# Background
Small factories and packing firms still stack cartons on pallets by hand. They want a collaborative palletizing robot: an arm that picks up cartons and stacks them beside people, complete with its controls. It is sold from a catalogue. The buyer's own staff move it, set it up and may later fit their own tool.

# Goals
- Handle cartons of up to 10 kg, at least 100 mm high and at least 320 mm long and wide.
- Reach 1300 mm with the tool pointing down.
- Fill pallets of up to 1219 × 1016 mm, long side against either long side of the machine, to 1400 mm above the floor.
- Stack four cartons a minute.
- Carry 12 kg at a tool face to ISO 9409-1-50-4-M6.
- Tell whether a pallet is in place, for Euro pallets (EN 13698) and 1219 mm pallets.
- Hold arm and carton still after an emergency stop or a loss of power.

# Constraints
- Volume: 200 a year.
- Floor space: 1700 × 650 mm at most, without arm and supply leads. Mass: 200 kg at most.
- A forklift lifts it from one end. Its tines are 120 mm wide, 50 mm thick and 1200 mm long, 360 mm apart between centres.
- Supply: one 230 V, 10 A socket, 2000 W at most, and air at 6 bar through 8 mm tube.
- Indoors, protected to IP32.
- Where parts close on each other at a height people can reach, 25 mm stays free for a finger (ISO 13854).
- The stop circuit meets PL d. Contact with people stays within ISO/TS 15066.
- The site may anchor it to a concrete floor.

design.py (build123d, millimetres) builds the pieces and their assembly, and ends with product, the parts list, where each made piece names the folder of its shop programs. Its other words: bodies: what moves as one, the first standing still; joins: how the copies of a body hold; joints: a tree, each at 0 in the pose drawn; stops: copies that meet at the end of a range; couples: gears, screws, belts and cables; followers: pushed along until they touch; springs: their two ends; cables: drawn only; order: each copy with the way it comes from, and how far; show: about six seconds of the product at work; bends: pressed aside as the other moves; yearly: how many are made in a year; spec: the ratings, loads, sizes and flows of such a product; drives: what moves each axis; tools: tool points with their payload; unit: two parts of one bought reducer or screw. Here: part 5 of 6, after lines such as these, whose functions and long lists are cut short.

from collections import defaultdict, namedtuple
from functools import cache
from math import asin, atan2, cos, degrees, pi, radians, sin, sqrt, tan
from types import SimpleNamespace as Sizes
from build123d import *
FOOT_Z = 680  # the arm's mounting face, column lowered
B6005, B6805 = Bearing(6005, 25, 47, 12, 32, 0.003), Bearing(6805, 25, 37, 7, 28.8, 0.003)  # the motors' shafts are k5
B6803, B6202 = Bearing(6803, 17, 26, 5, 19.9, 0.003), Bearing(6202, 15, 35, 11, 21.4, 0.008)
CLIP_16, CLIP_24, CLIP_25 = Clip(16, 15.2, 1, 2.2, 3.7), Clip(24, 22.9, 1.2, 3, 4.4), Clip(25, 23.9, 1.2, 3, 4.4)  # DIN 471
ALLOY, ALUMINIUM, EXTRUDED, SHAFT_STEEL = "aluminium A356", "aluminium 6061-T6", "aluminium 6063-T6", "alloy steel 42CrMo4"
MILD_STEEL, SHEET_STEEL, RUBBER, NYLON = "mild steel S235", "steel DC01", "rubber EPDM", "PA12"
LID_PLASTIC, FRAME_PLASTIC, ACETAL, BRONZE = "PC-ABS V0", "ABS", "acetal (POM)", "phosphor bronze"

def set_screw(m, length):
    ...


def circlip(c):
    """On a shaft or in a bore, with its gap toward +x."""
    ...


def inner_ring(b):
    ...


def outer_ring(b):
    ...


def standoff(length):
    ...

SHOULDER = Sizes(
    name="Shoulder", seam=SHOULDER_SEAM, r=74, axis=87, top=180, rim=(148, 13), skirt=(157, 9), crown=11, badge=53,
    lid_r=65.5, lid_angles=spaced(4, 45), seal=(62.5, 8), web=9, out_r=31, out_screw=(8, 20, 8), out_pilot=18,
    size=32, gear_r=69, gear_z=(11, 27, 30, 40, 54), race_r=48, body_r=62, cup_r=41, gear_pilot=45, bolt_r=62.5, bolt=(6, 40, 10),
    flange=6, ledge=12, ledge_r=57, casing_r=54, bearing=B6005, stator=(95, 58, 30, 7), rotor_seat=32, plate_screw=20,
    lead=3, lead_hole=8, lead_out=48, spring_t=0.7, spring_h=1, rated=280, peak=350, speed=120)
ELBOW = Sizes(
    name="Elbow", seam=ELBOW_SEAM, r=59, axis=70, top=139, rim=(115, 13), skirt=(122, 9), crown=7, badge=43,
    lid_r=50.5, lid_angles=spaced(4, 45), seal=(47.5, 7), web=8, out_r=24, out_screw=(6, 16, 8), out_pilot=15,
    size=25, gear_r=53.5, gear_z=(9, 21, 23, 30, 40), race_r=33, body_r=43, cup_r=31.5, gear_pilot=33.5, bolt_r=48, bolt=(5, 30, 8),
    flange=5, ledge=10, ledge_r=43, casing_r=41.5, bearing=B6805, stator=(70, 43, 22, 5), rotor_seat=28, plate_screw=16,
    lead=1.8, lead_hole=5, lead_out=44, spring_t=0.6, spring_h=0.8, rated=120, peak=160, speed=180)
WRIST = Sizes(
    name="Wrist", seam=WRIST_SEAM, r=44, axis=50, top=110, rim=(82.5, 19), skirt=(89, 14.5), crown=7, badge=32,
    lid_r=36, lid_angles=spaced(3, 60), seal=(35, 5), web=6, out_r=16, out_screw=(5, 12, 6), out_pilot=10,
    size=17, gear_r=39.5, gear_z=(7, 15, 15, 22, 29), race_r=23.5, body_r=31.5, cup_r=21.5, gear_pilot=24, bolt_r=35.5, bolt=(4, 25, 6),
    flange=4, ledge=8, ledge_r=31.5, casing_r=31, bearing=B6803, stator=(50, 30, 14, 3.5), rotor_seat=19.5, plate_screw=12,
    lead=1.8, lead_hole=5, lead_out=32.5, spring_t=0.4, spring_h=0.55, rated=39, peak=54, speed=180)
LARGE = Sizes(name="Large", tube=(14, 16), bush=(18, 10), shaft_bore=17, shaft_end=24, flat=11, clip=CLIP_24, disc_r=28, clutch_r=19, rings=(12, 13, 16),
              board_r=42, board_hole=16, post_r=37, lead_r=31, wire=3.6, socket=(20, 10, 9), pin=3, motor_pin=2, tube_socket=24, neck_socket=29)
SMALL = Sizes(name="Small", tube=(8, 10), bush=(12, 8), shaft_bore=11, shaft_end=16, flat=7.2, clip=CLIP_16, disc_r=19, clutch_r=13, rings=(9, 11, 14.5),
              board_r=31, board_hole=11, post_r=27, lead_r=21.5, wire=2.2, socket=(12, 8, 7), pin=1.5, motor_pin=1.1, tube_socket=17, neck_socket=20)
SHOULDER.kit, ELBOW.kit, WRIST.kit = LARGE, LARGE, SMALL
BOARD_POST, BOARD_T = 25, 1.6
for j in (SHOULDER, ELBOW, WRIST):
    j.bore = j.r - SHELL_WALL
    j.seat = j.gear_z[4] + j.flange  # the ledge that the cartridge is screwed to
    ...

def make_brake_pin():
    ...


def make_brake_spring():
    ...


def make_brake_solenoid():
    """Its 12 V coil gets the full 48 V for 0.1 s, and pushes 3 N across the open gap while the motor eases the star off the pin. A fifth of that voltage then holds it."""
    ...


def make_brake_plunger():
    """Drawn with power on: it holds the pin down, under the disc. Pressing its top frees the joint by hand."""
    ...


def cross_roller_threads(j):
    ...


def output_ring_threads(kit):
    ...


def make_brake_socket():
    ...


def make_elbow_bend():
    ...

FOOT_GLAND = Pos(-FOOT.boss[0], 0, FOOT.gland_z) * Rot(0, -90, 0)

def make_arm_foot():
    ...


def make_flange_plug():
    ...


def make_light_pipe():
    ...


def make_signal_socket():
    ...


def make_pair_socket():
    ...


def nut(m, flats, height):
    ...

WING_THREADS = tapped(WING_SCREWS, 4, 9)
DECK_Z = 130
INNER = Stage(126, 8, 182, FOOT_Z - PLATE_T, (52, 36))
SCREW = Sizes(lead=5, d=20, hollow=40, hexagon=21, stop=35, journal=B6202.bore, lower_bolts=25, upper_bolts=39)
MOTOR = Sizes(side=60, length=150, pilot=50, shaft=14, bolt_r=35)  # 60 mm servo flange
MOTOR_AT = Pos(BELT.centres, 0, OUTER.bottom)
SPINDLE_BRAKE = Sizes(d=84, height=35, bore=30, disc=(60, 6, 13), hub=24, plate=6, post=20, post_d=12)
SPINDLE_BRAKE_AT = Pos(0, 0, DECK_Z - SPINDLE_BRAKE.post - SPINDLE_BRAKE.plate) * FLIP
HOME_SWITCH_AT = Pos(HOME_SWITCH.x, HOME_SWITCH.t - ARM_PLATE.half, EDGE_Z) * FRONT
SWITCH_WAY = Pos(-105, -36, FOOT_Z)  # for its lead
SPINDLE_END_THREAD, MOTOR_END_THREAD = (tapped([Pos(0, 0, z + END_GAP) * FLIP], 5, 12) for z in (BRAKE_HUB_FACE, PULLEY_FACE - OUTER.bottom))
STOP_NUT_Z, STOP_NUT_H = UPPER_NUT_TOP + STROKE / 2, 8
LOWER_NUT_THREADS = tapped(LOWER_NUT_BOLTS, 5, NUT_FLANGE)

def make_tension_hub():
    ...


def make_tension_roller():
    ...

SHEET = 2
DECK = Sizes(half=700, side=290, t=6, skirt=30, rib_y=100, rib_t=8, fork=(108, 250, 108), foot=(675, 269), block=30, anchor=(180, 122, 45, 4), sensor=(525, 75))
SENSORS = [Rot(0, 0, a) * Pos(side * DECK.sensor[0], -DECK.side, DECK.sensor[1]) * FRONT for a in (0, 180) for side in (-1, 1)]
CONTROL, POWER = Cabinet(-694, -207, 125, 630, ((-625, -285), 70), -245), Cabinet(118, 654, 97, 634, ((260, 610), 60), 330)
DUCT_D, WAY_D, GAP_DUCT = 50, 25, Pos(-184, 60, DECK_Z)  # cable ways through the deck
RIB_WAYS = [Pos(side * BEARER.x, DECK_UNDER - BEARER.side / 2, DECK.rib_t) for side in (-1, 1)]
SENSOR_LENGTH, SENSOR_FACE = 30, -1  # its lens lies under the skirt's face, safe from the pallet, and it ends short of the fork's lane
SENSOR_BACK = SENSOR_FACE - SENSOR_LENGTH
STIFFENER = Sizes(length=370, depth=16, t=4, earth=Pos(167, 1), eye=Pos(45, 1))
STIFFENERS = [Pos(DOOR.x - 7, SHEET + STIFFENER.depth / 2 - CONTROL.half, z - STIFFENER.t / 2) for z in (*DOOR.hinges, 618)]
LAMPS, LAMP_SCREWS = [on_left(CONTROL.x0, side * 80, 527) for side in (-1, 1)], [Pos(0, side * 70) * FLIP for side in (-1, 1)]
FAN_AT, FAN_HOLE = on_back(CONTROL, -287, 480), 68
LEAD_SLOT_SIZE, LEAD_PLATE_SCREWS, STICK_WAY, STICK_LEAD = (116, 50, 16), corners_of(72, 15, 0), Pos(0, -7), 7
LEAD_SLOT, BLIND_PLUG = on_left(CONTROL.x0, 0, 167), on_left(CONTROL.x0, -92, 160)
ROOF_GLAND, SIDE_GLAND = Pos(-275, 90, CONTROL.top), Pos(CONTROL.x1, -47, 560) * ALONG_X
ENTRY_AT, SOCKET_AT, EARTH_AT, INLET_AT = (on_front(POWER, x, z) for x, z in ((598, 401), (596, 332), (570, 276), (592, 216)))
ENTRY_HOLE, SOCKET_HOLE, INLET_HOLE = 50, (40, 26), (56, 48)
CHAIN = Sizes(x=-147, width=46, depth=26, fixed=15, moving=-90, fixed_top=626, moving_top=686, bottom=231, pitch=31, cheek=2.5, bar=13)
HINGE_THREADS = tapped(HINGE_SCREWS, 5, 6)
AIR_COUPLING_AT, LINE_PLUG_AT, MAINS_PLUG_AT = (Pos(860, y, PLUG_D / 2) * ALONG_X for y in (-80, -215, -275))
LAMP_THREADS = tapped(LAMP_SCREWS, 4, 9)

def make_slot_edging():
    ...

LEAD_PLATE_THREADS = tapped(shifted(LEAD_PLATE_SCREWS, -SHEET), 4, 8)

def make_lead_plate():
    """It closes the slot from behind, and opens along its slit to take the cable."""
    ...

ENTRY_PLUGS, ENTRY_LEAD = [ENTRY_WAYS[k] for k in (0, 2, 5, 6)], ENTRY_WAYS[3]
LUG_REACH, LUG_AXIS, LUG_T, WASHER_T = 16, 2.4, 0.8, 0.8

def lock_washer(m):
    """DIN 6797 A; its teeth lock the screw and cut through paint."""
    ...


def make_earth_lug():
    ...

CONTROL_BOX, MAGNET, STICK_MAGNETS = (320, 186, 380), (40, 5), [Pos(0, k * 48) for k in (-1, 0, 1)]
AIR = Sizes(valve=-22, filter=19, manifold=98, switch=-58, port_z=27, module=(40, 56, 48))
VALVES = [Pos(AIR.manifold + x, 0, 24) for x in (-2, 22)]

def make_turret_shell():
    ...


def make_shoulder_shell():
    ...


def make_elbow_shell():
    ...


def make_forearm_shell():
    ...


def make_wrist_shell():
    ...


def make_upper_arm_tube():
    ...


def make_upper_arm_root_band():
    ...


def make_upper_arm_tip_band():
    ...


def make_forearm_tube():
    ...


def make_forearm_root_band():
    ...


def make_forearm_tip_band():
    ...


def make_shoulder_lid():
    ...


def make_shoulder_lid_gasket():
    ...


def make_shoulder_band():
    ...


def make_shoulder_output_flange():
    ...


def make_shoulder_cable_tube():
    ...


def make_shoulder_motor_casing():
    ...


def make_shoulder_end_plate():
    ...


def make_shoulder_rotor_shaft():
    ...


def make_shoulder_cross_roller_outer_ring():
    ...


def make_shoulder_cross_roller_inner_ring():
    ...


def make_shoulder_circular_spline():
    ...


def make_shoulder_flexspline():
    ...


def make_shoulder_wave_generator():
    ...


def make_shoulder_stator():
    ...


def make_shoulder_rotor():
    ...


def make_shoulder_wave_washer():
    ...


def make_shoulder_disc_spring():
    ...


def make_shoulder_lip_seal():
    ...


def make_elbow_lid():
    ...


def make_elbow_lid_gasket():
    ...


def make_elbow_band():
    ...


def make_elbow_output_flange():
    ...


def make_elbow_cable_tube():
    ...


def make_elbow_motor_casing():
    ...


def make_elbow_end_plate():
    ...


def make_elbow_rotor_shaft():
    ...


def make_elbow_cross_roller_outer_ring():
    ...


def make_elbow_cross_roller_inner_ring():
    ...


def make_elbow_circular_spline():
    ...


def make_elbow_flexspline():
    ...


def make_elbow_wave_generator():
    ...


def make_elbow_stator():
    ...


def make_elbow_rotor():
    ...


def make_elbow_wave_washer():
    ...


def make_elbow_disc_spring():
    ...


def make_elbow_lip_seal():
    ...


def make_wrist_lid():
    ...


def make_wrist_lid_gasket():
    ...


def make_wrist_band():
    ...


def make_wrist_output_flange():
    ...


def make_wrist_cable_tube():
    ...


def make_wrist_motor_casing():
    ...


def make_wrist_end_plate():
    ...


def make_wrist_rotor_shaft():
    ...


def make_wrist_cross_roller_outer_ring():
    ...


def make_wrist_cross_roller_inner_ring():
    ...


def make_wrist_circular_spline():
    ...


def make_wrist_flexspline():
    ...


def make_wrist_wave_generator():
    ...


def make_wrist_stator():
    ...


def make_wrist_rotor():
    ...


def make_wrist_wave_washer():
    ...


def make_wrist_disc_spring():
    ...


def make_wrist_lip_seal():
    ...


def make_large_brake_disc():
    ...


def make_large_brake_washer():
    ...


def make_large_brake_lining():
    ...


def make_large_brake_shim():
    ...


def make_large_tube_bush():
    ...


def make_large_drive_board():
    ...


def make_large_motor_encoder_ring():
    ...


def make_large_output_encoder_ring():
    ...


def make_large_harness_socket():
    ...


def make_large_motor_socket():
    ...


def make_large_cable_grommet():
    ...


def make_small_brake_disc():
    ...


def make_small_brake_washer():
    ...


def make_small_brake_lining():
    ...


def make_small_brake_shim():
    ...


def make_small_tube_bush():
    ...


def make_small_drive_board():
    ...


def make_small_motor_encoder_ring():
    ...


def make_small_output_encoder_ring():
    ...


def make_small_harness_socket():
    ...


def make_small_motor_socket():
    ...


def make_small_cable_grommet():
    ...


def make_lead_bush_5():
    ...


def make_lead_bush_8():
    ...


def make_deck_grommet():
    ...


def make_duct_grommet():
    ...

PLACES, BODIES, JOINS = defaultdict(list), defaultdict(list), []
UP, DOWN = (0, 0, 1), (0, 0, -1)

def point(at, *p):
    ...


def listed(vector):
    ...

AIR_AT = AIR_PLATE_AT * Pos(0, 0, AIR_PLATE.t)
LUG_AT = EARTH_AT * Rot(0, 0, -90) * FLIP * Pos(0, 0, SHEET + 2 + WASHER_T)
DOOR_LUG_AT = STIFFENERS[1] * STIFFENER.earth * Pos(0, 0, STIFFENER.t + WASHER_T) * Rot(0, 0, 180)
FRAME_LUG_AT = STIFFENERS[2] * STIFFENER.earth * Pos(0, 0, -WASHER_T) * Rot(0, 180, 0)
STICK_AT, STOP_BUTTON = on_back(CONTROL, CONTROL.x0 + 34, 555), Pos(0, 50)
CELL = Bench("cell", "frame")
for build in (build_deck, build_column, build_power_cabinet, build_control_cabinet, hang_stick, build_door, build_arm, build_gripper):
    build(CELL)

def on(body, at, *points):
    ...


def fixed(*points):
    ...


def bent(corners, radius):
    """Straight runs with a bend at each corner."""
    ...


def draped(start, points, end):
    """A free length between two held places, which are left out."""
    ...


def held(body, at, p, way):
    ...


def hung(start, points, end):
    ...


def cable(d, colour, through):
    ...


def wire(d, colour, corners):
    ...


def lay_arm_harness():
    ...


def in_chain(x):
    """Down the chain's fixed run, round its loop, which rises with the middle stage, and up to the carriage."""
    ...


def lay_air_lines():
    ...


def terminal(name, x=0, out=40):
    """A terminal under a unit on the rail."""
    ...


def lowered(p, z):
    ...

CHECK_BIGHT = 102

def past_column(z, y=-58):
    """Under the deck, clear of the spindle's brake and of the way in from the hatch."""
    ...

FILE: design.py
def box_mains():
    """From the control box, out at the cabinet's roof, and under the deck to the breaker."""
    roof, duct, mains = ROOF_GLAND.position, GAP_DUCT.position + Vector(0, 4), terminal("Breaker", -10)
    return bent(fixed((-310, roof.Y - 12, DECK_Z + SHEET + CONTROL_BOX[2]), (-310, roof.Y - 12, 530), lowered(roof, 600), lowered(roof, 668), (roof.X - 18, roof.Y, 745), (-235, roof.Y, 735),
                      lowered(duct, 650), lowered(duct, 56), *past_column(56), (POWER.duct, 12, 56), (POWER.duct, 12, 250), lowered(mains, 280), mains), 28)


def lay_earth():
    earth = [terminal("Earth terminal", x, out) for x in (4, -4) for out in (12, 22, 32, 44)]
    lug, frame_lug, door_lug = (point(at, LUG_REACH, 0, LUG_AXIS) for at in (LUG_AT, FRAME_LUG_AT, DOOR_LUG_AT))
    inlet, mains, screen = point(INLET_AT, -22, 0, -40), terminal("Breaker", -10), point(ENTRY_AT * ENTRY_LEAD, 0, 0, 14)
    left, hood = (lambda p, by: p - Vector(by, 0)), point(SOCKET_AT, 10, SOCKET_HOLE[1] / 2 + 2, 22)
    wire(3, "green", fixed(inlet, (inlet.X, -36, inlet.Z), lowered(earth[2], 330), earth[2]))
    wire(3, "green", fixed(lug, lowered(lug, lug.Z - 12), lowered(earth[0], lug.Z - 12), earth[0]))
    wire(3, "black", fixed(hood, screen, (screen.X, earth[1].Y, screen.Z), lowered(earth[1], screen.Z), earth[1]))  # the I/O cable's screen
    cable(3, "green", [*box_mains()[:-1], held("frame", Pos(), lowered(mains, 415), UP), held("frame", Pos(), earth[3], UP)])  # the third core of the control box's cable
    for start, end, z in ((earth[4], terminal("Power supply", 0, 60), 420), (earth[5], terminal("Lift drive", 0, 112), 360)):
        wire(3, "green", fixed(start, lowered(start, z), lowered(end, z), end))
    wire(4, "green", fixed(frame_lug, left(frame_lug, 30), (frame_lug.X - 30, 8, 590), (CONTROL.duct - 2, 8, 590), (CONTROL.duct - 2, 8, 101), *past_column(101),
                           (POWER.duct + 10, -11, 101), (POWER.duct + 10, -11, 290), lowered(earth[7], 330), earth[7]))
    wire(3, "green", fixed(frame_lug, left(frame_lug, 60)) + on("door", Pos(), left(door_lug, 60), door_lug))

def lay_cabinet_wiring():
    box_right, box_top = sum(CONTROL.bolts[0]) / 2 + CONTROL_BOX[0] / 2, DECK_Z + SHEET + CONTROL_BOX[2]
    box_left, gland, chain = box_right - CONTROL_BOX[0], SIDE_GLAND.position, in_chain(-10)
    feed = bent(fixed((-320, gland.Y, box_top), (-320, gland.Y, gland.Z), (CHAIN.x - 8, gland.Y, gland.Z), (CHAIN.x - 10, gland.Y, 660), (CHAIN.x - 10, CHAIN.fixed, 660), chain[0][1]), 30.5)
    plug = held("carriage", Pos(0, 0, FOOT_Z) * FOOT_GLAND, (0, 0, 26), DOWN)
    cable(10, "black", [*feed[:-1], *chain, *draped(chain[-1], on("carriage", Pos(), (-162, -80, 715), (-175, -56, 732), (-176, -22, 729), (-154, -3, 717)), plug), plug])
    chain = in_chain(13)
    way, switch, z = SWITCH_WAY.position, HOME_SWITCH_AT.position, INNER.top - 2
    under_plate = on("carriage", Pos(), (CHAIN.x + 13, CHAIN.moving, 697), lowered(way, 697), lowered(way, z - 9), (-92, -66, z - 9), (-60, -73, z), (switch.X, -73, z), lowered(switch, z))
    duct = GAP_DUCT.position
    cable(3, "black", [*bent(fixed((box_right, 14, 200), (CONTROL.duct + 8, 14, 200), (CONTROL.duct + 8, 14, 105), (duct.X, duct.Y - 9, 105), (duct.X, duct.Y - 9, 640),
                                   (CHAIN.x + 13, duct.Y - 9, 640), (CHAIN.x + 13, CHAIN.fixed, 640), chain[0][1]), 10)[:-1], *chain,
                       *bent([chain[-1][:2], *under_plate], 10)[1:]])
    cable(9, "black", box_mains())
    stop = terminal("Safety controller", 0, 80)
    wire(6, "yellow", fixed((box_right, 0, 220), (CONTROL.duct + 14, 0, 220), (CONTROL.duct + 14, 0, 70), *past_column(70), (POWER.duct, -10, 70), (POWER.duct, -10, 330), lowered(stop, 370), stop))
    bus = terminal("Lift drive", -12, 60)
    wire(5, "blue", fixed((box_right, -16, 260), (CONTROL.duct, -16, 260), (CONTROL.duct, -16, 92), *past_column(92), (POWER.duct - 13, -2, 92), (POWER.duct - 13, -2, 320), lowered(bus, 380), bus))
    inlet, breaker = point(INLET_AT, 0, 0, -40), terminal("Breaker", 12)
    wire(8, "black", fixed(inlet, (inlet.X, -20, inlet.Z), lowered(breaker, 400), breaker))
    brake, output = point(SPINDLE_BRAKE_AT, SPINDLE_BRAKE.d / 2, 0, 28), terminal("Safety controller", 0, 55)
    wire(4, "grey", fixed(brake, (POWER.duct - 10, 11, brake.Z), (POWER.duct - 10, 11, 340), lowered(output, 385), output))
    top, low = point(STIFFENERS[2] * STIFFENER.eye, 0, 0, STIFFENER.t), point(STIFFENERS[1] * STIFFENER.eye, 0, 0, 0)
    rope = on("frame", Pos(top), (0, 0, 0), (0, 0, -20), (-CHECK_BIGHT, 0, -20)) + on("door", Pos(low), (-CHECK_BIGHT, 0, 20), (0, 0, 20), (0, 0, 0))
    cable(2, "grey", bent(rope, 12))
    links = [(("Breaker", 0, 20), ("Power supply", 10, 20), 430), (("Breaker", 0, 50), ("Contactor", 10, 50), 400), (("Power supply", -10, 30), ("Safety controller", 12, 30), 435),
             (("Safety controller", -12, 20), ("Contactor", 12, 20), 435), (("Contactor", -12, 30), ("Lift drive", 12, 30), 410),
             (("Safety controller", -12, 70), ("Lift drive", 12, 70), 395)]
    for a, b, z in links:
        wire(5, "grey", fixed(terminal(*a), lowered(terminal(*a), z), lowered(terminal(*b), z), terminal(*b)))
    for z, x, d, colour in ((95, 10, 7, "orange"), (135, -10, 5, "green")):
        socket, drive = point(MOTOR_AT, MOTOR.side / 2 + 14, 0, z), terminal("Lift drive", x, 95)
        wire(d, colour, fixed(socket, lowered(drive, socket.Z), drive))
    socket, outputs = point(SOCKET_AT, -8, 0, -18), terminal("Safety controller", 12, 95)
    wire(6, "grey", fixed(socket, (socket.X, 20, socket.Z), lowered(outputs, 380), outputs))
    socket = point(SOCKET_AT, 8, 0, -18)
    wire(6, "grey", fixed((box_right, -8, 240), (CONTROL.duct, -8, 240), (CONTROL.duct, -8, 82), *past_column(82),
                          (POWER.duct + 13, 1, 82), (POWER.duct + 13, 1, 180), (socket.X, 40, 180), (socket.X, 40, socket.Z), socket))
    for lamp in LAMPS:
        p = lamp.position
        wire(4, "grey", fixed(p, (box_left + 20, p.Y, p.Z), (box_left + 20, p.Y, box_top)))
    fan = point(FAN_AT, -20, 0, -26)
    wire(3, "grey", fixed(fan, (fan.X, 70, fan.Z), (box_right, 70, fan.Z)))
    for k, sensor in enumerate(SENSORS):
        p, x, y, z = point(sensor, 0, 6, SENSOR_BACK + 6), CONTROL.duct - 10, 5 * k - 12, RIB_WAYS[0].position.Y
        lane = past_column(44, 4 * k - 84)[::-1] if p.X > 0 else ()
        bearer = RIB_WAYS[p.X > 0].position.X
        wire(3, "grey", fixed(p, lowered(p, z), (bearer, p.Y, z), (bearer, lane[0][1] if lane else p.Y / 4, z), *lane, (x, y, 44), (x, y, 180), (box_right, y, 180)))
    stick, way = point(STICK_AT, 0, -75, 14), (LEAD_SLOT * STICK_WAY).position
    # On the floor, under the deck: the loop lies between the ribs, and crosses the fork's lane only beyond the tines' tips
    bight = [(x, y, STICK_LEAD / 2) for x, y in ((-725, 110), (-640, 110), (-640, -10), (240, -10), (240, 50), (-560, 50), (-560, 170), (-708, 170))]
    wire(STICK_LEAD, "black", fixed((box_left, way.Y, way.Z), (-725, way.Y, way.Z), (-755, 100, 60), *bight, (-708, 160, 140), lowered(stick, 200), stick))
    hood = [held("frame", SOCKET_AT, (-SOCKET_HOLE[0] / 2 - 1, y, z), (1, 0, 0)) for y, z in ((10, 36), (-4, 36), (10, 24), (-4, 24), (-11, 12))]
    for k, coil in enumerate(AIR_AT * at * Pos(0, y, 35) for at in VALVES for y in (58, -58)):
        p, end = point(coil, 0, 0, 7), hood[k][1]
        wire(3, "brown" if k % 2 == 0 else "black", fixed(p, p + Vector(0, -14 - 4 * (k < 2), 0), (p.X + 45, p.Y - 14, (p.Z + end.Z) / 2), end - Vector(25, 0, 0), end))
    switch = AIR_AT * Pos(AIR.switch, 0)
    cable(4, "white", hung(held("frame", switch, (-7, 44, 27), (-1, 0, 0)), on("frame", switch, (-48, 12, 36), (-26, -20, 48)), held("frame", switch, (0, 32, 58), (0, 1, 0))))
    slack = on("frame", switch, (-16, 10, 12), (-22, -40, 16), (-2, -70, 16), (20, -45, 8), (32, -41, 3), (50, -48, 2), (80, -51, 2), (190, -62, 0), (240, -72, 0), (255, -40, 6))
    cable(3, "black", hung(held("frame", switch, (0, 44, 20), DOWN), slack, hood[4]))
    cable(10, "black", hung(held("frame", SOCKET_AT, (0, 0, 58), UP), fixed((626, -205, 316), (734, -215, 181), (800, -215, 40)), held("frame", LINE_PLUG_AT, (0, 0, 0), UP)))
    cable(8, "black", hung(held("frame", INLET_AT, (0, -10, 40), UP), fixed((620, -190, 175), (715, -255, 142), (785, -275, 35)), held("frame", MAINS_PLUG_AT, (0, 0, 0), UP)))


lay_arm_harness()
lay_air_lines()
lay_cabinet_wiring()
lay_earth()


# ---------------------------------------------------------------- parts list
DRUM_GREY, LINK_GREY, CABINET_GREY, SILVER = "#707174 paint", "#8e8f92 paint", "#636365 paint", "#c4c6c9 paint"
BAND_GREY, BLACK, WHITE, BLUE = "#c9cacc rubber", "#1e1e20 plastic", "#e4e5e6 plastic", "#2f6fd0 plastic"


def made(folder, material, finish, **words):
    return {"folder": folder, "material": material, "finish": finish, **words}


def bought(name, finish, grams, **words):
    return {"bought": name, "finish": finish, "grams": grams, **words}


def female(holes):
    return [{"male": False, "d": h.tap, "pitch": h.pitch, "from": listed(h.at.position), "to": listed(point(h.at, 0, 0, -h.thread))} for h in holes]


def thread(d, pitch, z0, z1, male=True):
    return [{"male": male, "d": d, "pitch": pitch, "from": [0, 0, z0], "to": [0, 0, z1]}]


PIECES = {
    "Arm foot": made("arm_foot", ALLOY, SILVER),
    "Turret shell": made("turret_shell", ALLOY, DRUM_GREY),
    "Shoulder shell": made("shoulder_shell", ALLOY, DRUM_GREY),
    "Elbow shell": made("elbow_shell", ALLOY, DRUM_GREY),
    "Forearm shell": made("forearm_shell", ALLOY, DRUM_GREY),
    "Wrist shell": made("wrist_shell", ALLOY, DRUM_GREY),
    "Elbow bend": made("elbow_bend", ALLOY, LINK_GREY),
    "Upper arm tube": made("upper_arm_tube", ALLOY, LINK_GREY),
    "Upper arm root band": made("upper_arm_root_band", RUBBER, "#85868a rubber"),
    "Upper arm tip band": made("upper_arm_tip_band", RUBBER, "#85868a rubber"),
    "Forearm tube": made("forearm_tube", ALLOY, LINK_GREY),
    "Forearm root band": made("forearm_root_band", RUBBER, "#85868a rubber"),
    "Forearm tip band": made("forearm_tip_band", RUBBER, "#85868a rubber"),
    "Shoulder lid": made("shoulder_lid", LID_PLASTIC, "#6a6b6e plastic"),
    "Shoulder lid gasket": made("shoulder_lid_gasket", RUBBER, BAND_GREY),
    "Shoulder band": made("shoulder_band", RUBBER, BAND_GREY),
    "Shoulder output flange": made("shoulder_output_flange", ALUMINIUM, "aluminium"),
    "Shoulder cable tube": made("shoulder_cable_tube", ALUMINIUM, "aluminium"),
    "Shoulder motor casing": made("shoulder_motor_casing", ALUMINIUM, "aluminium"),
    "Shoulder end plate": made("shoulder_end_plate", ALUMINIUM, "aluminium"),
    "Shoulder rotor shaft": made("shoulder_rotor_shaft", SHAFT_STEEL, "steel"),
    "Shoulder cross roller outer ring": bought("hollow-shaft strain wave reducer, high-torque series, size 32, 100:1, with crossed roller bearing for 450 N m", "steel", 1130),
    "Shoulder cross roller inner ring": bought("hollow-shaft strain wave reducer, high-torque series, size 32, 100:1, with crossed roller bearing for 450 N m", "steel", 790, threads=female(cross_roller_threads(SHOULDER))),
    "Shoulder circular spline": bought("hollow-shaft strain wave reducer, high-torque series, size 32, 100:1, with crossed roller bearing for 450 N m", "steel", 960),
    "Shoulder flexspline": bought("hollow-shaft strain wave reducer, high-torque series, size 32, 100:1, with crossed roller bearing for 450 N m", "steel", 95),
    "Shoulder wave generator": bought("hollow-shaft strain wave reducer, high-torque series, size 32, 100:1, with crossed roller bearing for 450 N m", "steel", 440),
    "Shoulder stator": bought("frameless servo motor 95 mm, 48 V 750 W, 3.6 N m", "copper", 1350),
    "Shoulder rotor": bought("frameless servo motor 95 mm, 48 V 750 W, 3.6 N m", "blackened steel", 390),
    "Shoulder wave washer": bought("wave washer for a 47 mm bearing, 2 mm free", "steel", 1, material="spring steel"),
    "Shoulder disc spring": bought("disc spring 38 x 24.4 x 0.7, 1.8 mm free", "blackened steel", 3.7, material="spring steel"),
    "Shoulder lip seal": bought("rotary shaft seal 125 x 140 x 8, NBR", "black rubber", 38, material="rubber NBR"),
    "Elbow lid": made("elbow_lid", LID_PLASTIC, "#6a6b6e plastic"),
    "Elbow lid gasket": made("elbow_lid_gasket", RUBBER, BAND_GREY),
    "Elbow band": made("elbow_band", RUBBER, BAND_GREY),
    "Elbow output flange": made("elbow_output_flange", ALUMINIUM, "aluminium"),
    "Elbow cable tube": made("elbow_cable_tube", ALUMINIUM, "aluminium"),
    "Elbow motor casing": made("elbow_motor_casing", ALUMINIUM, "aluminium"),
    "Elbow end plate": made("elbow_end_plate", ALUMINIUM, "aluminium"),
    "Elbow rotor shaft": made("elbow_rotor_shaft", SHAFT_STEEL, "steel"),
    "Elbow cross roller outer ring": bought("hollow-shaft strain wave reducer, high-torque series, size 25, 100:1, with crossed roller bearing", "steel", 480),
    "Elbow cross roller inner ring": bought("hollow-shaft strain wave reducer, high-torque series, size 25, 100:1, with crossed roller bearing", "steel", 245, threads=female(cross_roller_threads(ELBOW))),
    "Elbow circular spline": bought("hollow-shaft strain wave reducer, high-torque series, size 25, 100:1, with crossed roller bearing", "steel", 420),
    "Elbow flexspline": bought("hollow-shaft strain wave reducer, high-torque series, size 25, 100:1, with crossed roller bearing", "steel", 55),
    "Elbow wave generator": bought("hollow-shaft strain wave reducer, high-torque series, size 25, 100:1, with crossed roller bearing", "steel", 175),
    "Elbow stator": bought("frameless servo motor 70 mm, 48 V 470 W, 1.5 N m", "copper", 520),
    "Elbow rotor": bought("frameless servo motor 70 mm, 48 V 470 W, 1.5 N m", "blackened steel", 125),
    "Elbow wave washer": bought("wave washer for a 37 mm bearing, 2 mm free", "steel", 1, material="spring steel"),
    "Elbow disc spring": bought("disc spring 38 x 24.4 x 0.6, 1.45 mm free", "blackened steel", 3.1, material="spring steel"),
    "Elbow lip seal": bought("rotary shaft seal 95 x 110 x 7, NBR", "black rubber", 24, material="rubber NBR"),
    "Wrist lid": made("wrist_lid", LID_PLASTIC, "#6a6b6e plastic"),
    "Wrist lid gasket": made("wrist_lid_gasket", RUBBER, BAND_GREY),
    "Wrist band": made("wrist_band", RUBBER, BAND_GREY),
    "Wrist output flange": made("wrist_output_flange", ALUMINIUM, "aluminium"),
    "Wrist cable tube": made("wrist_cable_tube", ALUMINIUM, "aluminium"),
    "Wrist motor casing": made("wrist_motor_casing", ALUMINIUM, "aluminium"),
    "Wrist end plate": made("wrist_end_plate", ALUMINIUM, "aluminium"),
    "Wrist rotor shaft": made("wrist_rotor_shaft", SHAFT_STEEL, "steel"),
    "Wrist cross roller outer ring": bought("hollow-shaft strain wave reducer, high-torque series, size 17, 100:1, with crossed roller bearing", "steel", 200),
    "Wrist cross roller inner ring": bought("hollow-shaft strain wave reducer, high-torque series, size 17, 100:1, with crossed roller bearing", "steel", 80, threads=female(cross_roller_threads(WRIST))),
    "Wrist circular spline": bought("hollow-shaft strain wave reducer, high-torque series, size 17, 100:1, with crossed roller bearing", "steel", 165),
    "Wrist flexspline": bought("hollow-shaft strain wave reducer, high-torque series, size 17, 100:1, with crossed roller bearing", "steel", 25),
    "Wrist wave generator": bought("hollow-shaft strain wave reducer, high-torque series, size 17, 100:1, with crossed roller bearing", "steel", 55),
    "Wrist stator": bought("frameless servo motor 50 mm, 48 V 155 W, 0.5 N m", "copper", 170),
    "Wrist rotor": bought("frameless servo motor 50 mm, 48 V 155 W, 0.5 N m", "blackened steel", 38),
    "Wrist wave washer": bought("wave washer for a 26 mm bearing, 2 mm free", "steel", 1, material="spring steel"),
    "Wrist disc spring": bought("disc spring 26 x 16.4 x 0.4, 1 mm free", "blackened steel", 1, material="spring steel"),
    "Wrist lip seal": bought("rotary shaft seal 70 x 80 x 5, NBR", "black rubber", 10, material="rubber NBR"),
    "Bearing 6005 inner ring": {"bought": "BEARING 6005"},
    "Bearing 6005 outer ring": {"bought": "BEARING 6005"},
    "Bearing 6805 inner ring": {"bought": "BEARING 6805"},
    "Bearing 6805 outer ring": {"bought": "BEARING 6805"},
    "Bearing 6803 inner ring": {"bought": "BEARING 6803"},
    "Bearing 6803 outer ring": {"bought": "BEARING 6803"},
    "Bearing 6202 inner ring": {"bought": "BEARING 6202"},
    "Bearing 6202 outer ring": {"bought": "BEARING 6202"},
    "Large brake disc": made("large_brake_disc", "steel C45", "steel"),
    "Large brake washer": made("large_brake_washer", BRONZE, "bronze"),
    "Large brake lining": bought("dry friction ring for torque limiters, resin-bonded, 38 x 24.2 x 1", "#4a4038 plastic", 1.3),
    "Large brake shim": bought("shim ring 24 x 30, picked from 0.2 to 0.8 in steps of 0.05", "steel", 1),
    "Large tube bush": bought("wrapped plain bush 16 x 18 x 10, PTFE-lined, ISO 3547", "steel", 4),
    "Large drive board": made("large_drive_board", "FR4", "green"),
    "Large motor encoder ring": bought("reflective code disc with index on an aluminium hub, 1140 lines, bore 24", "aluminium", 7),
    "Large output encoder ring": bought("absolute magnetic encoder ring, bore 16", "blackened steel", 10, threads=female(output_ring_threads(LARGE))),
    "Large harness socket": bought("keyed 4-way board connector with three slim plugs, 40 A, 70 A peak", WHITE, 4),
    "Large motor socket": bought("keyed 3-way board connector with three slim plugs, 30 A", "green plastic", 3),
    "Large cable grommet": bought("rubber grommet for a 15 mm hole", "black rubber", 0.5, material="TPE"),
    "Small brake disc": made("small_brake_disc", "steel C45", "steel"),
    "Small brake washer": made("small_brake_washer", BRONZE, "bronze"),
    "Small brake lining": bought("dry friction ring for torque limiters, resin-bonded, 26 x 16.2 x 1", "#4a4038 plastic", 0.6),
    "Small brake shim": bought("shim ring 16 x 22, picked from 0.2 to 0.8 in steps of 0.05", "steel", 0.7),
    "Small tube bush": bought("wrapped plain bush 10 x 12 x 8, PTFE-lined, ISO 3547", "steel", 2),
    "Small drive board": made("small_drive_board", "FR4", "green"),
    "Small motor encoder ring": bought("reflective code disc with index on an aluminium hub, 1000 lines, bore 16", "aluminium", 9),
    "Small output encoder ring": bought("absolute magnetic encoder ring, bore 10", "blackened steel", 7, threads=female(output_ring_threads(SMALL))),
    "Small harness socket": bought("keyed 4-way board connector with three slim plugs, 15 A", WHITE, 2),
    "Small motor socket": bought("keyed 3-way board connector with three slim plugs, 10 A", "green plastic", 1),
    "Small cable grommet": bought("rubber grommet for a 9 mm hole", "black rubber", 0.5, material="TPE"),
    "Lead bush 5": bought("slit rubber sleeve grommet for a hole of 5 mm", "black rubber", 0.1, material="TPE"),
    "Lead bush 8": bought("slit rubber sleeve grommet for a hole of 8 mm", "black rubber", 0.1, material="TPE"),
    "Deck grommet": bought("open grommet 25 x 6", "black rubber", 3, material="TPE"),
    "Duct grommet": bought("open grommet 50 x 8", "black rubber", 3, material="TPE"),
    "Slot edging": bought("edge protection strip for 2 mm sheet", "black rubber", 4, material="TPE"),
    "Lead plate": bought("slit cable entry plate 156 x 60, IP54", BLACK, 70, material="PA6", threads=female(LEAD_PLATE_THREADS)),
    "Flange plug": bought("rubber blanking plug 20 mm", "black rubber", 2, material="TPE"),
    "Tension hub": bought("eccentric belt tension roller 40 x 17 on a ball bearing", "steel", 90),
    "Tension roller": bought("eccentric belt tension roller 40 x 17 on a ball bearing", "steel", 55),
    "Light pipe": bought("light pipe 3 x 18", "clear", 0.2, material="acrylic"),
    "Lock washer M4": bought("toothed lock washer M4, DIN 6797", "zinc steel", 0.2),
    "Lock washer M6": bought("toothed lock washer M6, DIN 6797", "zinc steel", 0.3),
    "Earth lug": bought("crimp ring lug M4", "brass", 1),
    "Earth nut": {"bought": "ISO4032 M4"},
    "Brake socket": bought("keyed 2-way board connector with plug, 2 A", WHITE, 0.5),
    "Signal socket": bought("keyed 6-way board connector with plug, 2 A", WHITE, 0.3),
    "Pair socket": bought("keyed 2-way signal connector with plug, shielded", WHITE, 0.2),
    "Brake pin": made("brake_pin", "steel C45", "steel"),
    "Brake spring": made("brake_spring", "spring steel", "steel"),
    "Brake solenoid": bought("push solenoid 12 x 19 on two posts, 72 ohm, 3 mm stroke: 3 N in a 48 V pulse, 2 W continuous", "zinc steel", 18),
    "Brake plunger": bought("push solenoid 12 x 19 on two posts, 72 ohm, 3 mm stroke: 3 N in a 48 V pulse, 2 W continuous", "zinc steel", 1.5),
    "Circlip 16": bought("circlip 16 x 1, DIN 471", "blackened steel", 1, material="spring steel", flexible=True),
    "Circlip 24": bought("circlip 24 x 1.2, DIN 471", "blackened steel", 2, material="spring steel", flexible=True),
    "Set screw M3x4": {"bought": "ISO4026 M3x4"},
    "Standoff M3x25": bought("hexagon spacer M3 x 25, male and female", "brass", 5.0, threads=thread(3, 0.5, 0, -4) + thread(3, 0.5, 25, 19, male=False)),
    "Standoff M3x10": bought("hexagon spacer M3 x 10, male and female", "brass", 2.0, threads=thread(3, 0.5, 0, -4) + thread(3, 0.5, 10, 4, male=False)),
    "Arm connector": bought("hybrid panel connector M16 x 1.5 with plug, 48 V 30 A and two data pairs", BLACK, 45, threads=thread(16, 1.5, 0, -8)),
    "End module": made("end_module", ALUMINIUM, "aluminium"),
    "Tool flange": made("tool_flange", ALUMINIUM, "aluminium"),
    "Light ring": made("light_ring", "acrylic", "#7fe6c0 plastic"),
    "Light ring seal": {"bought": "ORING 74x1.5"},
    "IO board": made("io_board", "FR4", "green"),
    "Tool socket": bought("panel socket M8, 6 pins, 24 V 1.5 A", BLACK, 6, threads=thread(8, 1, 0, -10) + thread(8, 1, 8, 2, male=False)),
    "Tool plug": bought("moulded cable plug M8, 6 pins, 24 V", BLACK, 4, threads=thread(8, 1, 8, 2.5)),
    "Teach button": bought("push button M8, 24 V", BLACK, 5, threads=thread(8, 1, 0, -10)),
    "Camera shell": made("camera_shell", NYLON, WHITE),
    "Camera module": bought("colour camera module, 5 megapixels, 1000BASE-T1, with ring light, 24 V 3 W", BLACK, 110),
    "Tapping screw": {"bought": "TAPPING 2.9x13"},
    "Gripper spacer": made("gripper_spacer", ALUMINIUM, "aluminium"),
    "Cup carrier": made("cup_carrier", ALUMINIUM, "aluminium"),
    "Gripper frame": made("gripper_frame", FRAME_PLASTIC, "#29292b plastic"),
    "Gripper rim": made("gripper_rim", FRAME_PLASTIC, "#29292b plastic"),
    "Cup stem": bought("bellows suction cup 50 mm on M10 stem with side port", "aluminium", 16, threads=thread(10, 1.5, 14, 0)),
    "Cup bellows": bought("bellows suction cup 50 mm on M10 stem with side port", "#2c5a40 rubber", 5),
    "Cup lip": bought("bellows suction cup 50 mm on M10 stem with side port", "#e0b040 rubber", 7),
    "Lock nut M10": {"bought": "ISO4035 M10"},
    "Ejector": bought("vacuum ejector with nine vacuum ports, four of them plugged, and silencer, 6 bar", "aluminium", 70, threads=female(WING_THREADS)),
    "Vacuum switch": bought("two-channel vacuum sensor, 24 V", BLACK, 45, threads=female(WING_THREADS)),
    "Upper arm conduit": bought("corrugated conduit 28 mm with end cuff, upper arm length", BLACK, 80, material="TPE"),
    "Upper arm root strap": bought("hook-and-loop hose strap 20 x 480", "#1b1b1d fabric", 20, material="fabric"),
    "Upper arm tip strap": bought("hook-and-loop hose strap 20 x 500", "#1b1b1d fabric", 20, material="fabric"),
    "Forearm conduit": bought("corrugated conduit 28 mm with end cuff, forearm length", BLACK, 70, material="TPE"),
    "Forearm root strap": bought("hook-and-loop hose strap 20 x 380", "#1b1b1d fabric", 20, material="fabric"),
    "Forearm tip strap": bought("hook-and-loop hose strap 20 x 400", "#1b1b1d fabric", 20, material="fabric"),
    "Outer profile": made("outer_profile", EXTRUDED, "aluminium"),
    "Middle profile": made("middle_profile", EXTRUDED, "aluminium"),
    "Inner profile": made("inner_profile", EXTRUDED, "aluminium"),
    "Outer guide": made("outer_guide", NYLON, "#c9cacc plastic"),
    "Middle guide": made("middle_guide", NYLON, "#c9cacc plastic"),
    "Glide": made("glide", ACETAL, WHITE),
    "Column bed": made("column_bed", ALUMINIUM, "aluminium"),
    "Middle plate": made("middle_plate", ALUMINIUM, "aluminium"),
    "Inner plate": made("inner_plate", ALUMINIUM, "aluminium"),
    "Arm plate": made("arm_plate", ALUMINIUM, "aluminium"),
    "Lift spindle": bought("two-stage telescopic ball screw 20 x 5 and 40 x 5, 476 stroke", "steel", 920, threads=female(SPINDLE_END_THREAD)),
    "Lower nut": bought("two-stage telescopic ball screw 20 x 5 and 40 x 5, 476 stroke", "steel", 350, threads=female(LOWER_NUT_THREADS)),
    "Hollow spindle": bought("two-stage telescopic ball screw 20 x 5 and 40 x 5, 476 stroke", "steel", 2250, threads=thread(SCREW.stop, 1.5, STOP_NUT_Z + STOP_NUT_H, STOP_NUT_Z)),
    "Upper nut": bought("two-stage telescopic ball screw 20 x 5 and 40 x 5, 476 stroke", "steel", 830),
    "Spindle stop nut": bought("two-stage telescopic ball screw 20 x 5 and 40 x 5, 476 stroke", "steel", 68, threads=thread(SCREW.stop, 1.5, 0, STOP_NUT_H, male=False)),
    "Spindle bearing inner ring": bought("two-stage telescopic ball screw 20 x 5 and 40 x 5, 476 stroke", "steel", 30),
    "Spindle bearing outer ring": bought("two-stage telescopic ball screw 20 x 5 and 40 x 5, 476 stroke", "steel", 50),
    "Spindle neck circlip": bought("two-stage telescopic ball screw 20 x 5 and 40 x 5, 476 stroke", "blackened steel", 2),
    "Spindle bore circlip": bought("two-stage telescopic ball screw 20 x 5 and 40 x 5, 476 stroke", "blackened steel", 7),
    "Nut spacer": bought("steel spacer 6.4 x 12 x 35", "zinc steel", 22),
    "Bearing cover": made("bearing_cover", SHEET_STEEL, "zinc steel"),
    "Spindle brake": bought("spring-applied safety brake, 4 N m, 24 V 20 W", "blackened steel", 850),
    "Spindle brake rotor": bought("spring-applied safety brake, 4 N m, 24 V 20 W", "steel", 100),
    "Spindle brake plate": made("spindle_brake_plate", MILD_STEEL, "zinc steel"),
    "Brake post": bought("steel spacer 6.4 x 12 x 20", "zinc steel", 13),
    "Parallel key": bought("parallel key 5 x 5 x 16, DIN 6885 A", "steel", 3),
    "End washer": bought("shaft end washer 5.3 x 20 x 2", "zinc steel", 4.6),
    "Lift motor": bought("servo motor 60 mm, 230 V 400 W, with brake and multi-turn absolute encoder", "black paint", 1400),
    "Lift motor rotor": bought("servo motor 60 mm, 230 V 400 W, with brake and multi-turn absolute encoder", "steel", 380, threads=female(MOTOR_END_THREAD)),
    "Screw pulley": bought("timing pulley HTD 60-5M-15 with keyway", "aluminium", 330),
    "Motor pulley": bought("timing pulley HTD 20-5M-15 with keyway", "aluminium", 30),
    "Lift belt": bought("timing belt HTD 555-5M-15", "black rubber", 30, material="rubber CR"),
    "Column buffer": bought("rubber buffer 20 x 8, bore 6.5", "black rubber", 3, material="rubber NR"),
    "Home switch": bought("miniature laser sensor with background suppression, teach-in 20 to 80 mm, 24 V", BLACK, 10),
    "Switch hood": bought("soft rectangular rubber tube 20 x 10 x 1, 40 Shore A, cut to length", "black rubber", 1.5, material=RUBBER),
    "Shroud front": made("shroud_front", SHEET_STEEL, "#737375 paint"),
    "Shroud back": made("shroud_back", SHEET_STEEL, "#737375 paint"),
    "Switch flag": made("switch_flag", SHEET_STEEL, "#737375 paint"),
    "Chain bracket": made("chain_bracket", SHEET_STEEL, LINK_GREY),
    "Chain fixed run": bought("energy chain 46 x 26, radius 52, with end brackets", BLACK, 260, material="PA6"),
    "Chain moving run": bought("energy chain 46 x 26, radius 52, with end brackets", BLACK, 210, material="PA6"),
    "Deck": made("deck", MILD_STEEL, CABINET_GREY),
    "Deck end": made("deck_end", MILD_STEEL, CABINET_GREY),
    "Deck rib": made("deck_rib", MILD_STEEL, CABINET_GREY),
    "Fork bearer": made("fork_bearer", MILD_STEEL, CABINET_GREY),
    "Belt hatch": made("belt_hatch", SHEET_STEEL, CABINET_GREY),
    "Column block": made("column_block", MILD_STEEL, CABINET_GREY),
    "Foot block": made("foot_block", MILD_STEEL, CABINET_GREY),
    "Levelling foot": bought("levelling foot M12 x 58, 40 mm", "zinc steel", 130, threads=thread(12, 1.75, 70, 12)),
    "Lock nut M12": {"bought": "ISO4035 M12"},
    "Anchor bracket": made("anchor_bracket", MILD_STEEL, CABINET_GREY),
    "Anchor washer": bought("thick washer 8.4 x 21 x 4, DIN 7349", "zinc steel", 9),
    "Pallet sensor": bought("short photoelectric sensor M12 with angled plug, 24 V", "chrome", 22, threads=thread(12, 1, -DECK.t, SENSOR_FACE)),
    "Control front": made("control_front", SHEET_STEEL, CABINET_GREY),
    "Control back": made("control_back", SHEET_STEEL, CABINET_GREY),
    "Control roof": made("control_roof", SHEET_STEEL, CABINET_GREY),
    "Control floor": made("control_floor", SHEET_STEEL, CABINET_GREY),
    "Power front": made("power_front", SHEET_STEEL, CABINET_GREY),
    "Power back": made("power_back", SHEET_STEEL, CABINET_GREY),
    "Power roof": made("power_roof", SHEET_STEEL, CABINET_GREY),
    "Power floor": made("power_floor", SHEET_STEEL, CABINET_GREY),
    "Door": made("door", SHEET_STEEL, CABINET_GREY),
    "Stiffener": made("stiffener", MILD_STEEL, CABINET_GREY),
    "Hatch cover": made("hatch_cover", SHEET_STEEL, CABINET_GREY),
    "Hinge frame leaf": bought("concealed cabinet hinge, 40 mm", "steel", 90, material=MILD_STEEL, threads=female(HINGE_THREADS)),
    "Hinge door leaf": bought("concealed cabinet hinge, 40 mm", "steel", 25, material=MILD_STEEL),
    "Door catch": bought("push-to-open magnetic door catch, screw-on, 40 N, trips at 3 mm and throws 12", BLACK, 17),
    "Catch plunger": bought("push-to-open magnetic door catch, screw-on, 40 N, trips at 3 mm and throws 12", BLACK, 8),
    "Catch lug": made("catch_lug", MILD_STEEL, CABINET_GREY),
    "Door seal": bought("self-adhesive lip seal 13.5 x 6.5", "black rubber", 11, material=RUBBER),
    "Lamp body": bought("wall-mounted signal lamp, three tiers, 24 V 3 W", WHITE, 220, threads=female(LAMP_THREADS)),
    "Lamp lens": bought("wall-mounted signal lamp, three tiers, 24 V 3 W", "#a9b0b6 plastic", 20),
    "Green lamp lens": bought("wall-mounted signal lamp, three tiers, 24 V 3 W", "#9fffe0 plastic", 20),
    "Filter fan": bought("snap-in filter fan 80 mm, 24 V 2 W", "#3a3a3c plastic", 120),
    "Blind grommet": bought("blind grommet 25 mm", "black rubber", 5, material="TPE"),
    "Cable entry": bought("round cable entry plate 50 mm", "black rubber", 30, material="TPE"),
    "Entry plug": bought("sealing plug 9 mm", "#c8c9cb plastic", 0.5, material="PA6"),
    "Cable gland": bought("cable gland M16 x 1.5", BLACK, 8, threads=thread(16, 1.5, 0, -8)),
    "Gland nut": bought("gland lock nut M16 x 1.5", BLACK, 2, threads=thread(16, 1.5, 0, 5, male=False)),
    "IO connector": bought("flanged panel connector with hood, 24 V 5 A", BLACK, 80),
    "Mains inlet": bought("snap-in IEC inlet with switch, fuse and coupler, 230 V 10 A", BLACK, 120),
    "Control box": bought("robot control box with brake chopper, 230 V in, 48 V 30 A and 24 V 2 A out", "#2b2b2d paint", 13800),
    "Robot stick": bought("robot stick with emergency stop button, 24 V", BLACK, 260),
    "Stop button": bought("robot stick with emergency stop button, 24 V", "red plastic", 25),
    "Stick magnet": {"bought": "MAGNET 40x5"},
    "Mounting rail": bought("top-hat rail 35 x 7.5, EN 60715", "steel", 110, material=SHEET_STEEL),
    "Lift drive": bought("servo drive 230 V 400 W with braking resistor and safe torque off", BLACK, 900),
    "Contactor": bought("contactor 230 V 12 A, coil 24 V", WHITE, 320),
    "Safety controller": bought("safety controller 24 V, PL d", "yellow plastic", 300),
    "Power supply": bought("power supply 230 V to 24 V 5 A", "grey plastic", 520),
    "Earth terminal": bought("earth terminal block for the rail, eight ways, 4 mm2", "#9ac23a plastic", 70),
    "Breaker": bought("circuit breaker, two poles, 230 V 10 A", WHITE, 220),
    "Air plate": made("air_plate", ALUMINIUM, "#737375 paint"),
    "Service unit": bought("air service unit G1/4: pressure sensor 24 V, shut-off valve and filter-regulator", "#c8c9cb plastic", 480),
    "Valve knob": bought("air service unit G1/4: pressure sensor 24 V, shut-off valve and filter-regulator", BLACK, 15),
    "Valve handle": bought("air service unit G1/4: pressure sensor 24 V, shut-off valve and filter-regulator", BLUE, 5),
    "Regulator knob": bought("air service unit G1/4: pressure sensor 24 V, shut-off valve and filter-regulator", BLACK, 20),
    "Knob lock": bought("air service unit G1/4: pressure sensor 24 V, shut-off valve and filter-regulator", BLUE, 2),
    "Silencer": bought("air service unit G1/4: pressure sensor 24 V, shut-off valve and filter-regulator", "brass", 20),
    "Drain cock": bought("air service unit G1/4: pressure sensor 24 V, shut-off valve and filter-regulator", BLUE, 3),
    "Bowl latch": bought("air service unit G1/4: pressure sensor 24 V, shut-off valve and filter-regulator", BLUE, 0.5),
    "Pressure switch": bought("air service unit G1/4: pressure sensor 24 V, shut-off valve and filter-regulator", WHITE, 45),
    "Valve manifold": bought("valve manifold with two bistable 5/2 solenoid valves, 24 V", "aluminium", 240),
    "Valve body": bought("valve manifold with two bistable 5/2 solenoid valves, 24 V", "#c8c9cb paint", 80),
    "Valve coil": bought("valve manifold with two bistable 5/2 solenoid valves, 24 V", BLACK, 45),
    "Coil cap": bought("valve manifold with two bistable 5/2 solenoid valves, 24 V", "zinc steel", 1.5),
    "Tube union": bought("push-in union for 6 mm tube", WHITE, 4),
    "Cable tie": bought("cable tie 3.6 x 100", WHITE, 0.5, material="PA6"),
    "Air coupling": bought("quick air coupling for 8 mm tube", "brass", 60),
    "Line plug": bought("signal plug, 24 V", BLACK, 40),
    "Mains plug": bought("mains plug with earth, 230 V 10 A", BLACK, 40),
    "Clinch nut M4": {"bought": "CLINCH M4"},
    "Washer M3": {"bought": "ISO7089 M3"},
    "Dowel 3x8": {"bought": "ISO2338 3x8"},
    "Dowel 6x12": {"bought": "ISO2338 6x12"},
    "Dowel 6x16": {"bought": "ISO2338 6x16"},
    "Button screw M4x8": {"bought": "ISO7380 M4x8"},
    "Button screw M4x10": {"bought": "ISO7380 M4x10"},
    "Button screw M5x8": {"bought": "ISO7380 M5x8"},
    "Cap screw M2.5x16": {"bought": "ISO4762 M2.5x16"},
    "Cap screw M3x6": {"bought": "ISO4762 M3x6"},
    "Cap screw M3x10": {"bought": "ISO4762 M3x10"},
    "Cap screw M3x12": {"bought": "ISO4762 M3x12"},
    "Cap screw M3x16": {"bought": "ISO4762 M3x16"},
    "Cap screw M3x20": {"bought": "ISO4762 M3x20"},
    "Cap screw M4x6": {"bought": "ISO4762 M4x6"},
    "Cap screw M4x12": {"bought": "ISO4762 M4x12"},
    "Cap screw M4x16": {"bought": "ISO4762 M4x16"},
    "Cap screw M4x25": {"bought": "ISO4762 M4x25"},
    "Cap screw M4x40": {"bought": "ISO4762 M4x40"},
    "Cap screw M5x12": {"bought": "ISO4762 M5x12"},
    "Cap screw M5x16": {"bought": "ISO4762 M5x16"},
    "Cap screw M5x20": {"bought": "ISO4762 M5x20"},
    "Cap screw M5x30": {"bought": "ISO4762 M5x30"},
    "Cap screw M6x10": {"bought": "ISO4762 M6x10"},
    "Cap screw M6x12": {"bought": "ISO4762 M6x12"},
    "Cap screw M6x16": {"bought": "ISO4762 M6x16"},
    "Cap screw M6x30": {"bought": "ISO4762 M6x30"},
    "Cap screw M6x35": {"bought": "ISO4762 M6x35"},
    "Cap screw M6x40": {"bought": "ISO4762 M6x40"},
    "Cap screw M6x55": {"bought": "ISO4762 M6x55"},
    "Cap screw M6x60": {"bought": "ISO4762 M6x60"},
    "Cap screw M8x16": {"bought": "ISO4762 M8x16"},
    "Cap screw M8x20": {"bought": "ISO4762 M8x20"},
    "Cap screw M10x35": {"bought": "ISO4762 M10x35", "finish": "zinc steel"},
    "Cap screw M10x45": {"bought": "ISO4762 M10x45"},
    "Countersunk screw M3x10": {"bought": "ISO10642 M3x10"},
    "Countersunk screw M4x8": {"bought": "ISO10642 M4x8"},
    "Countersunk screw M4x12": {"bought": "ISO10642 M4x12"},
    "Countersunk screw M4x16": {"bought": "ISO10642 M4x16"},
    "Countersunk screw M5x20": {"bought": "ISO10642 M5x20"},
    "Countersunk screw M8x30": {"bought": "ISO10642 M8x30"},
    "Countersunk screw M8x35": {"bought": "ISO10642 M8x35"},
}


def placed(part, piece):
    return [at * part for at in PLACES[piece]]


if __name__ == "__main__":
    assembly = Compound(children=[
        *placed(make_arm_foot(), "Arm foot"),  # Arm foot
        *placed(make_turret_shell(), "Turret shell"),  # Turret shell
        *placed(make_shoulder_shell(), "Shoulder shell"),  # Shoulder shell
        *placed(make_elbow_shell(), "Elbow shell"),  # Elbow shell
        *placed(make_forearm_shell(), "Forearm shell"),  # Forearm shell
        *placed(make_wrist_shell(), "Wrist shell"),  # Wrist shell
        *placed(make_elbow_bend(), "Elbow bend"),  # Elbow bend
        *placed(make_upper_arm_tube(), "Upper arm tube"),  # Upper arm tube
        *placed(make_upper_arm_root_band(), "Upper arm root band"),  # Upper arm root band
        *placed(make_upper_arm_tip_band(), "Upper arm tip band"),  # Upper arm tip band
        *placed(make_forearm_tube(), "Forearm tube"),  # Forearm tube
        *placed(make_forearm_root_band(), "Forearm root band"),  # Forearm root band
        *placed(make_forearm_tip_band(), "Forearm tip band"),  # Forearm tip band
        *placed(make_shoulder_lid(), "Shoulder lid"),  # Shoulder lid
        *placed(make_shoulder_lid_gasket(), "Shoulder lid gasket"),  # Shoulder lid gasket
        *placed(make_shoulder_band(), "Shoulder band"),  # Shoulder band
        *placed(make_shoulder_output_flange(), "Shoulder output flange"),  # Shoulder output flange
        *placed(make_shoulder_cable_tube(), "Shoulder cable tube"),  # Shoulder cable tube
        *placed(make_shoulder_motor_casing(), "Shoulder motor casing"),  # Shoulder motor casing
        *placed(make_shoulder_end_plate(), "Shoulder end plate"),  # Shoulder end plate
        *placed(make_shoulder_rotor_shaft(), "Shoulder rotor shaft"),  # Shoulder rotor shaft
        *placed(make_shoulder_cross_roller_outer_ring(), "Shoulder cross roller outer ring"),  # Shoulder cross roller outer ring
        *placed(make_shoulder_cross_roller_inner_ring(), "Shoulder cross roller inner ring"),  # Shoulder cross roller inner ring
        *placed(make_shoulder_circular_spline(), "Shoulder circular spline"),  # Shoulder circular spline
        *placed(make_shoulder_flexspline(), "Shoulder flexspline"),  # Shoulder flexspline
        *placed(make_shoulder_wave_generator(), "Shoulder wave generator"),  # Shoulder wave generator
        *placed(make_shoulder_stator(), "Shoulder stator"),  # Shoulder stator

        *placed(make_shoulder_rotor(), "Shoulder rotor"),  # Shoulder rotor
        *placed(make_shoulder_wave_washer(), "Shoulder wave washer"),  # Shoulder wave washer
        *placed(make_shoulder_disc_spring(), "Shoulder disc spring"),  # Shoulder disc spring
        *placed(make_shoulder_lip_seal(), "Shoulder lip seal"),  # Shoulder lip seal
        *placed(make_elbow_lid(), "Elbow lid"),  # Elbow lid
        *placed(make_elbow_lid_gasket(), "Elbow lid gasket"),  # Elbow lid gasket
        *placed(make_elbow_band(), "Elbow band"),  # Elbow band
        *placed(make_elbow_output_flange(), "Elbow output flange"),  # Elbow output flange
        *placed(make_elbow_cable_tube(), "Elbow cable tube"),  # Elbow cable tube
        *placed(make_elbow_motor_casing(), "Elbow motor casing"),  # Elbow motor casing
        *placed(make_elbow_end_plate(), "Elbow end plate"),  # Elbow end plate
        *placed(make_elbow_rotor_shaft(), "Elbow rotor shaft"),  # Elbow rotor shaft
        *placed(make_elbow_cross_roller_outer_ring(), "Elbow cross roller outer ring"),  # Elbow cross roller outer ring
        *placed(make_elbow_cross_roller_inner_ring(), "Elbow cross roller inner ring"),  # Elbow cross roller inner ring
        *placed(make_elbow_circular_spline(), "Elbow circular spline"),  # Elbow circular spline
        *placed(make_elbow_flexspline(), "Elbow flexspline"),  # Elbow flexspline
        *placed(make_elbow_wave_generator(), "Elbow wave generator"),  # Elbow wave generator
        *placed(make_elbow_stator(), "Elbow stator"),  # Elbow stator
        *placed(make_elbow_rotor(), "Elbow rotor"),  # Elbow rotor
        *placed(make_elbow_wave_washer(), "Elbow wave washer"),  # Elbow wave washer
        *placed(make_elbow_disc_spring(), "Elbow disc spring"),  # Elbow disc spring
        *placed(make_elbow_lip_seal(), "Elbow lip seal"),  # Elbow lip seal
        *placed(make_wrist_lid(), "Wrist lid"),  # Wrist lid
        *placed(make_wrist_lid_gasket(), "Wrist lid gasket"),  # Wrist lid gasket
        *placed(make_wrist_band(), "Wrist band"),  # Wrist band
        *placed(make_wrist_output_flange(), "Wrist output flange"),  # Wrist output flange
        *placed(make_wrist_cable_tube(), "Wrist cable tube"),  # Wrist cable tube
        *placed(make_wrist_motor_casing(), "Wrist motor casing"),  # Wrist motor casing
        *placed(make_wrist_end_plate(), "Wrist end plate"),  # Wrist end plate
        *placed(make_wrist_rotor_shaft(), "Wrist rotor shaft"),  # Wrist rotor shaft
        *placed(make_wrist_cross_roller_outer_ring(), "Wrist cross roller outer ring"),  # Wrist cross roller outer ring
        *placed(make_wrist_cross_roller_inner_ring(), "Wrist cross roller inner ring"),  # Wrist cross roller inner ring
        *placed(make_wrist_circular_spline(), "Wrist circular spline"),  # Wrist circular spline
        *placed(make_wrist_flexspline(), "Wrist flexspline"),  # Wrist flexspline
        *placed(make_wrist_wave_generator(), "Wrist wave generator"),  # Wrist wave generator
        *placed(make_wrist_stator(), "Wrist stator"),  # Wrist stator
        *placed(make_wrist_rotor(), "Wrist rotor"),  # Wrist rotor
        *placed(make_wrist_wave_washer(), "Wrist wave washer"),  # Wrist wave washer
        *placed(make_wrist_disc_spring(), "Wrist disc spring"),  # Wrist disc spring
        *placed(make_wrist_lip_seal(), "Wrist lip seal"),  # Wrist lip seal
        *placed(inner_ring(B6005), "Bearing 6005 inner ring"),  # Bearing 6005 inner ring
        *placed(outer_ring(B6005), "Bearing 6005 outer ring"),  # Bearing 6005 outer ring
        *placed(inner_ring(B6805), "Bearing 6805 inner ring"),  # Bearing 6805 inner ring
        *placed(outer_ring(B6805), "Bearing 6805 outer ring"),  # Bearing 6805 outer ring
        *placed(inner_ring(B6803), "Bearing 6803 inner ring"),  # Bearing 6803 inner ring
        *placed(outer_ring(B6803), "Bearing 6803 outer ring"),  # Bearing 6803 outer ring
        *placed(inner_ring(B6202), "Bearing 6202 inner ring"),  # Bearing 6202 inner ring
        *placed(outer_ring(B6202), "Bearing 6202 outer ring"),  # Bearing 6202 outer ring
        *placed(make_large_brake_disc(), "Large brake disc"),  # Large brake disc
        *placed(make_large_brake_washer(), "Large brake washer"),  # Large brake washer
        *placed(make_large_brake_lining(), "Large brake lining"),  # Large brake lining
        *placed(make_large_brake_shim(), "Large brake shim"),  # Large brake shim
        *placed(make_large_tube_bush(), "Large tube bush"),  # Large tube bush
        *placed(make_large_drive_board(), "Large drive board"),  # Large drive board
        *placed(make_large_motor_encoder_ring(), "Large motor encoder ring"),  # Large motor encoder ring
        *placed(make_large_output_encoder_ring(), "Large output encoder ring"),  # Large output encoder ring
        *placed(make_large_harness_socket(), "Large harness socket"),  # Large harness socket
        *placed(make_large_motor_socket(), "Large motor socket"),  # Large motor socket
        *placed(make_large_cable_grommet(), "Large cable grommet"),  # Large cable grommet
        *placed(make_small_brake_disc(), "Small brake disc"),  # Small brake disc
        *placed(make_small_brake_washer(), "Small brake washer"),  # Small brake washer
        *placed(make_small_brake_lining(), "Small brake lining"),  # Small brake lining
        *placed(make_small_brake_shim(), "Small brake shim"),  # Small brake shim
        *placed(make_small_tube_bush(), "Small tube bush"),  # Small tube bush
        *placed(make_small_drive_board(), "Small drive board"),  # Small drive board
        *placed(make_small_motor_encoder_ring(), "Small motor encoder ring"),  # Small motor encoder ring
        *placed(make_small_output_encoder_ring(), "Small output encoder ring"),  # Small output encoder ring
        *placed(make_small_harness_socket(), "Small harness socket"),  # Small harness socket
        *placed(make_small_motor_socket(), "Small motor socket"),  # Small motor socket
        *placed(make_small_cable_grommet(), "Small cable grommet"),  # Small cable grommet
        *placed(make_lead_bush_5(), "Lead bush 5"),  # Lead bush 5
        *placed(make_lead_bush_8(), "Lead bush 8"),  # Lead bush 8
        *placed(make_deck_grommet(), "Deck grommet"),  # Deck grommet
        *placed(make_duct_grommet(), "Duct grommet"),  # Duct grommet
        *placed(make_slot_edging(), "Slot edging"),  # Slot edging
        *placed(make_lead_plate(), "Lead plate"),  # Lead plate
        *placed(make_flange_plug(), "Flange plug"),  # Flange plug
        *placed(make_tension_hub(), "Tension hub"),  # Tension hub
        *placed(make_tension_roller(), "Tension roller"),  # Tension roller
        *placed(make_light_pipe(), "Light pipe"),  # Light pipe
        *placed(lock_washer(4), "Lock washer M4"),  # Lock washer M4
        *placed(lock_washer(6), "Lock washer M6"),  # Lock washer M6
        *placed(make_earth_lug(), "Earth lug"),  # Earth lug
        *placed(nut(4, 7, 3.2), "Earth nut"),  # Earth nut
        *placed(make_brake_socket(), "Brake socket"),  # Brake socket
        *placed(make_signal_socket(), "Signal socket"),  # Signal socket
        *placed(make_pair_socket(), "Pair socket"),  # Pair socket
        *placed(make_brake_pin(), "Brake pin"),  # Brake pin
        *placed(make_brake_spring(), "Brake spring"),  # Brake spring
        *placed(make_brake_solenoid(), "Brake solenoid"),  # Brake solenoid
        *placed(make_brake_plunger(), "Brake plunger"),  # Brake plunger
        *placed(circlip(CLIP_16), "Circlip 16"),  # Circlip 16
        *placed(circlip(CLIP_24), "Circlip 24"),  # Circlip 24
        *placed(set_screw(3, 4), "Set screw M3x4"),  # Set screw M3x4
        *placed(standoff(BOARD_POST), "Standoff M3x25"),  # Standoff M3x25
        *placed(standoff(10), "Standoff M3x10"),  # Standoff M3x10
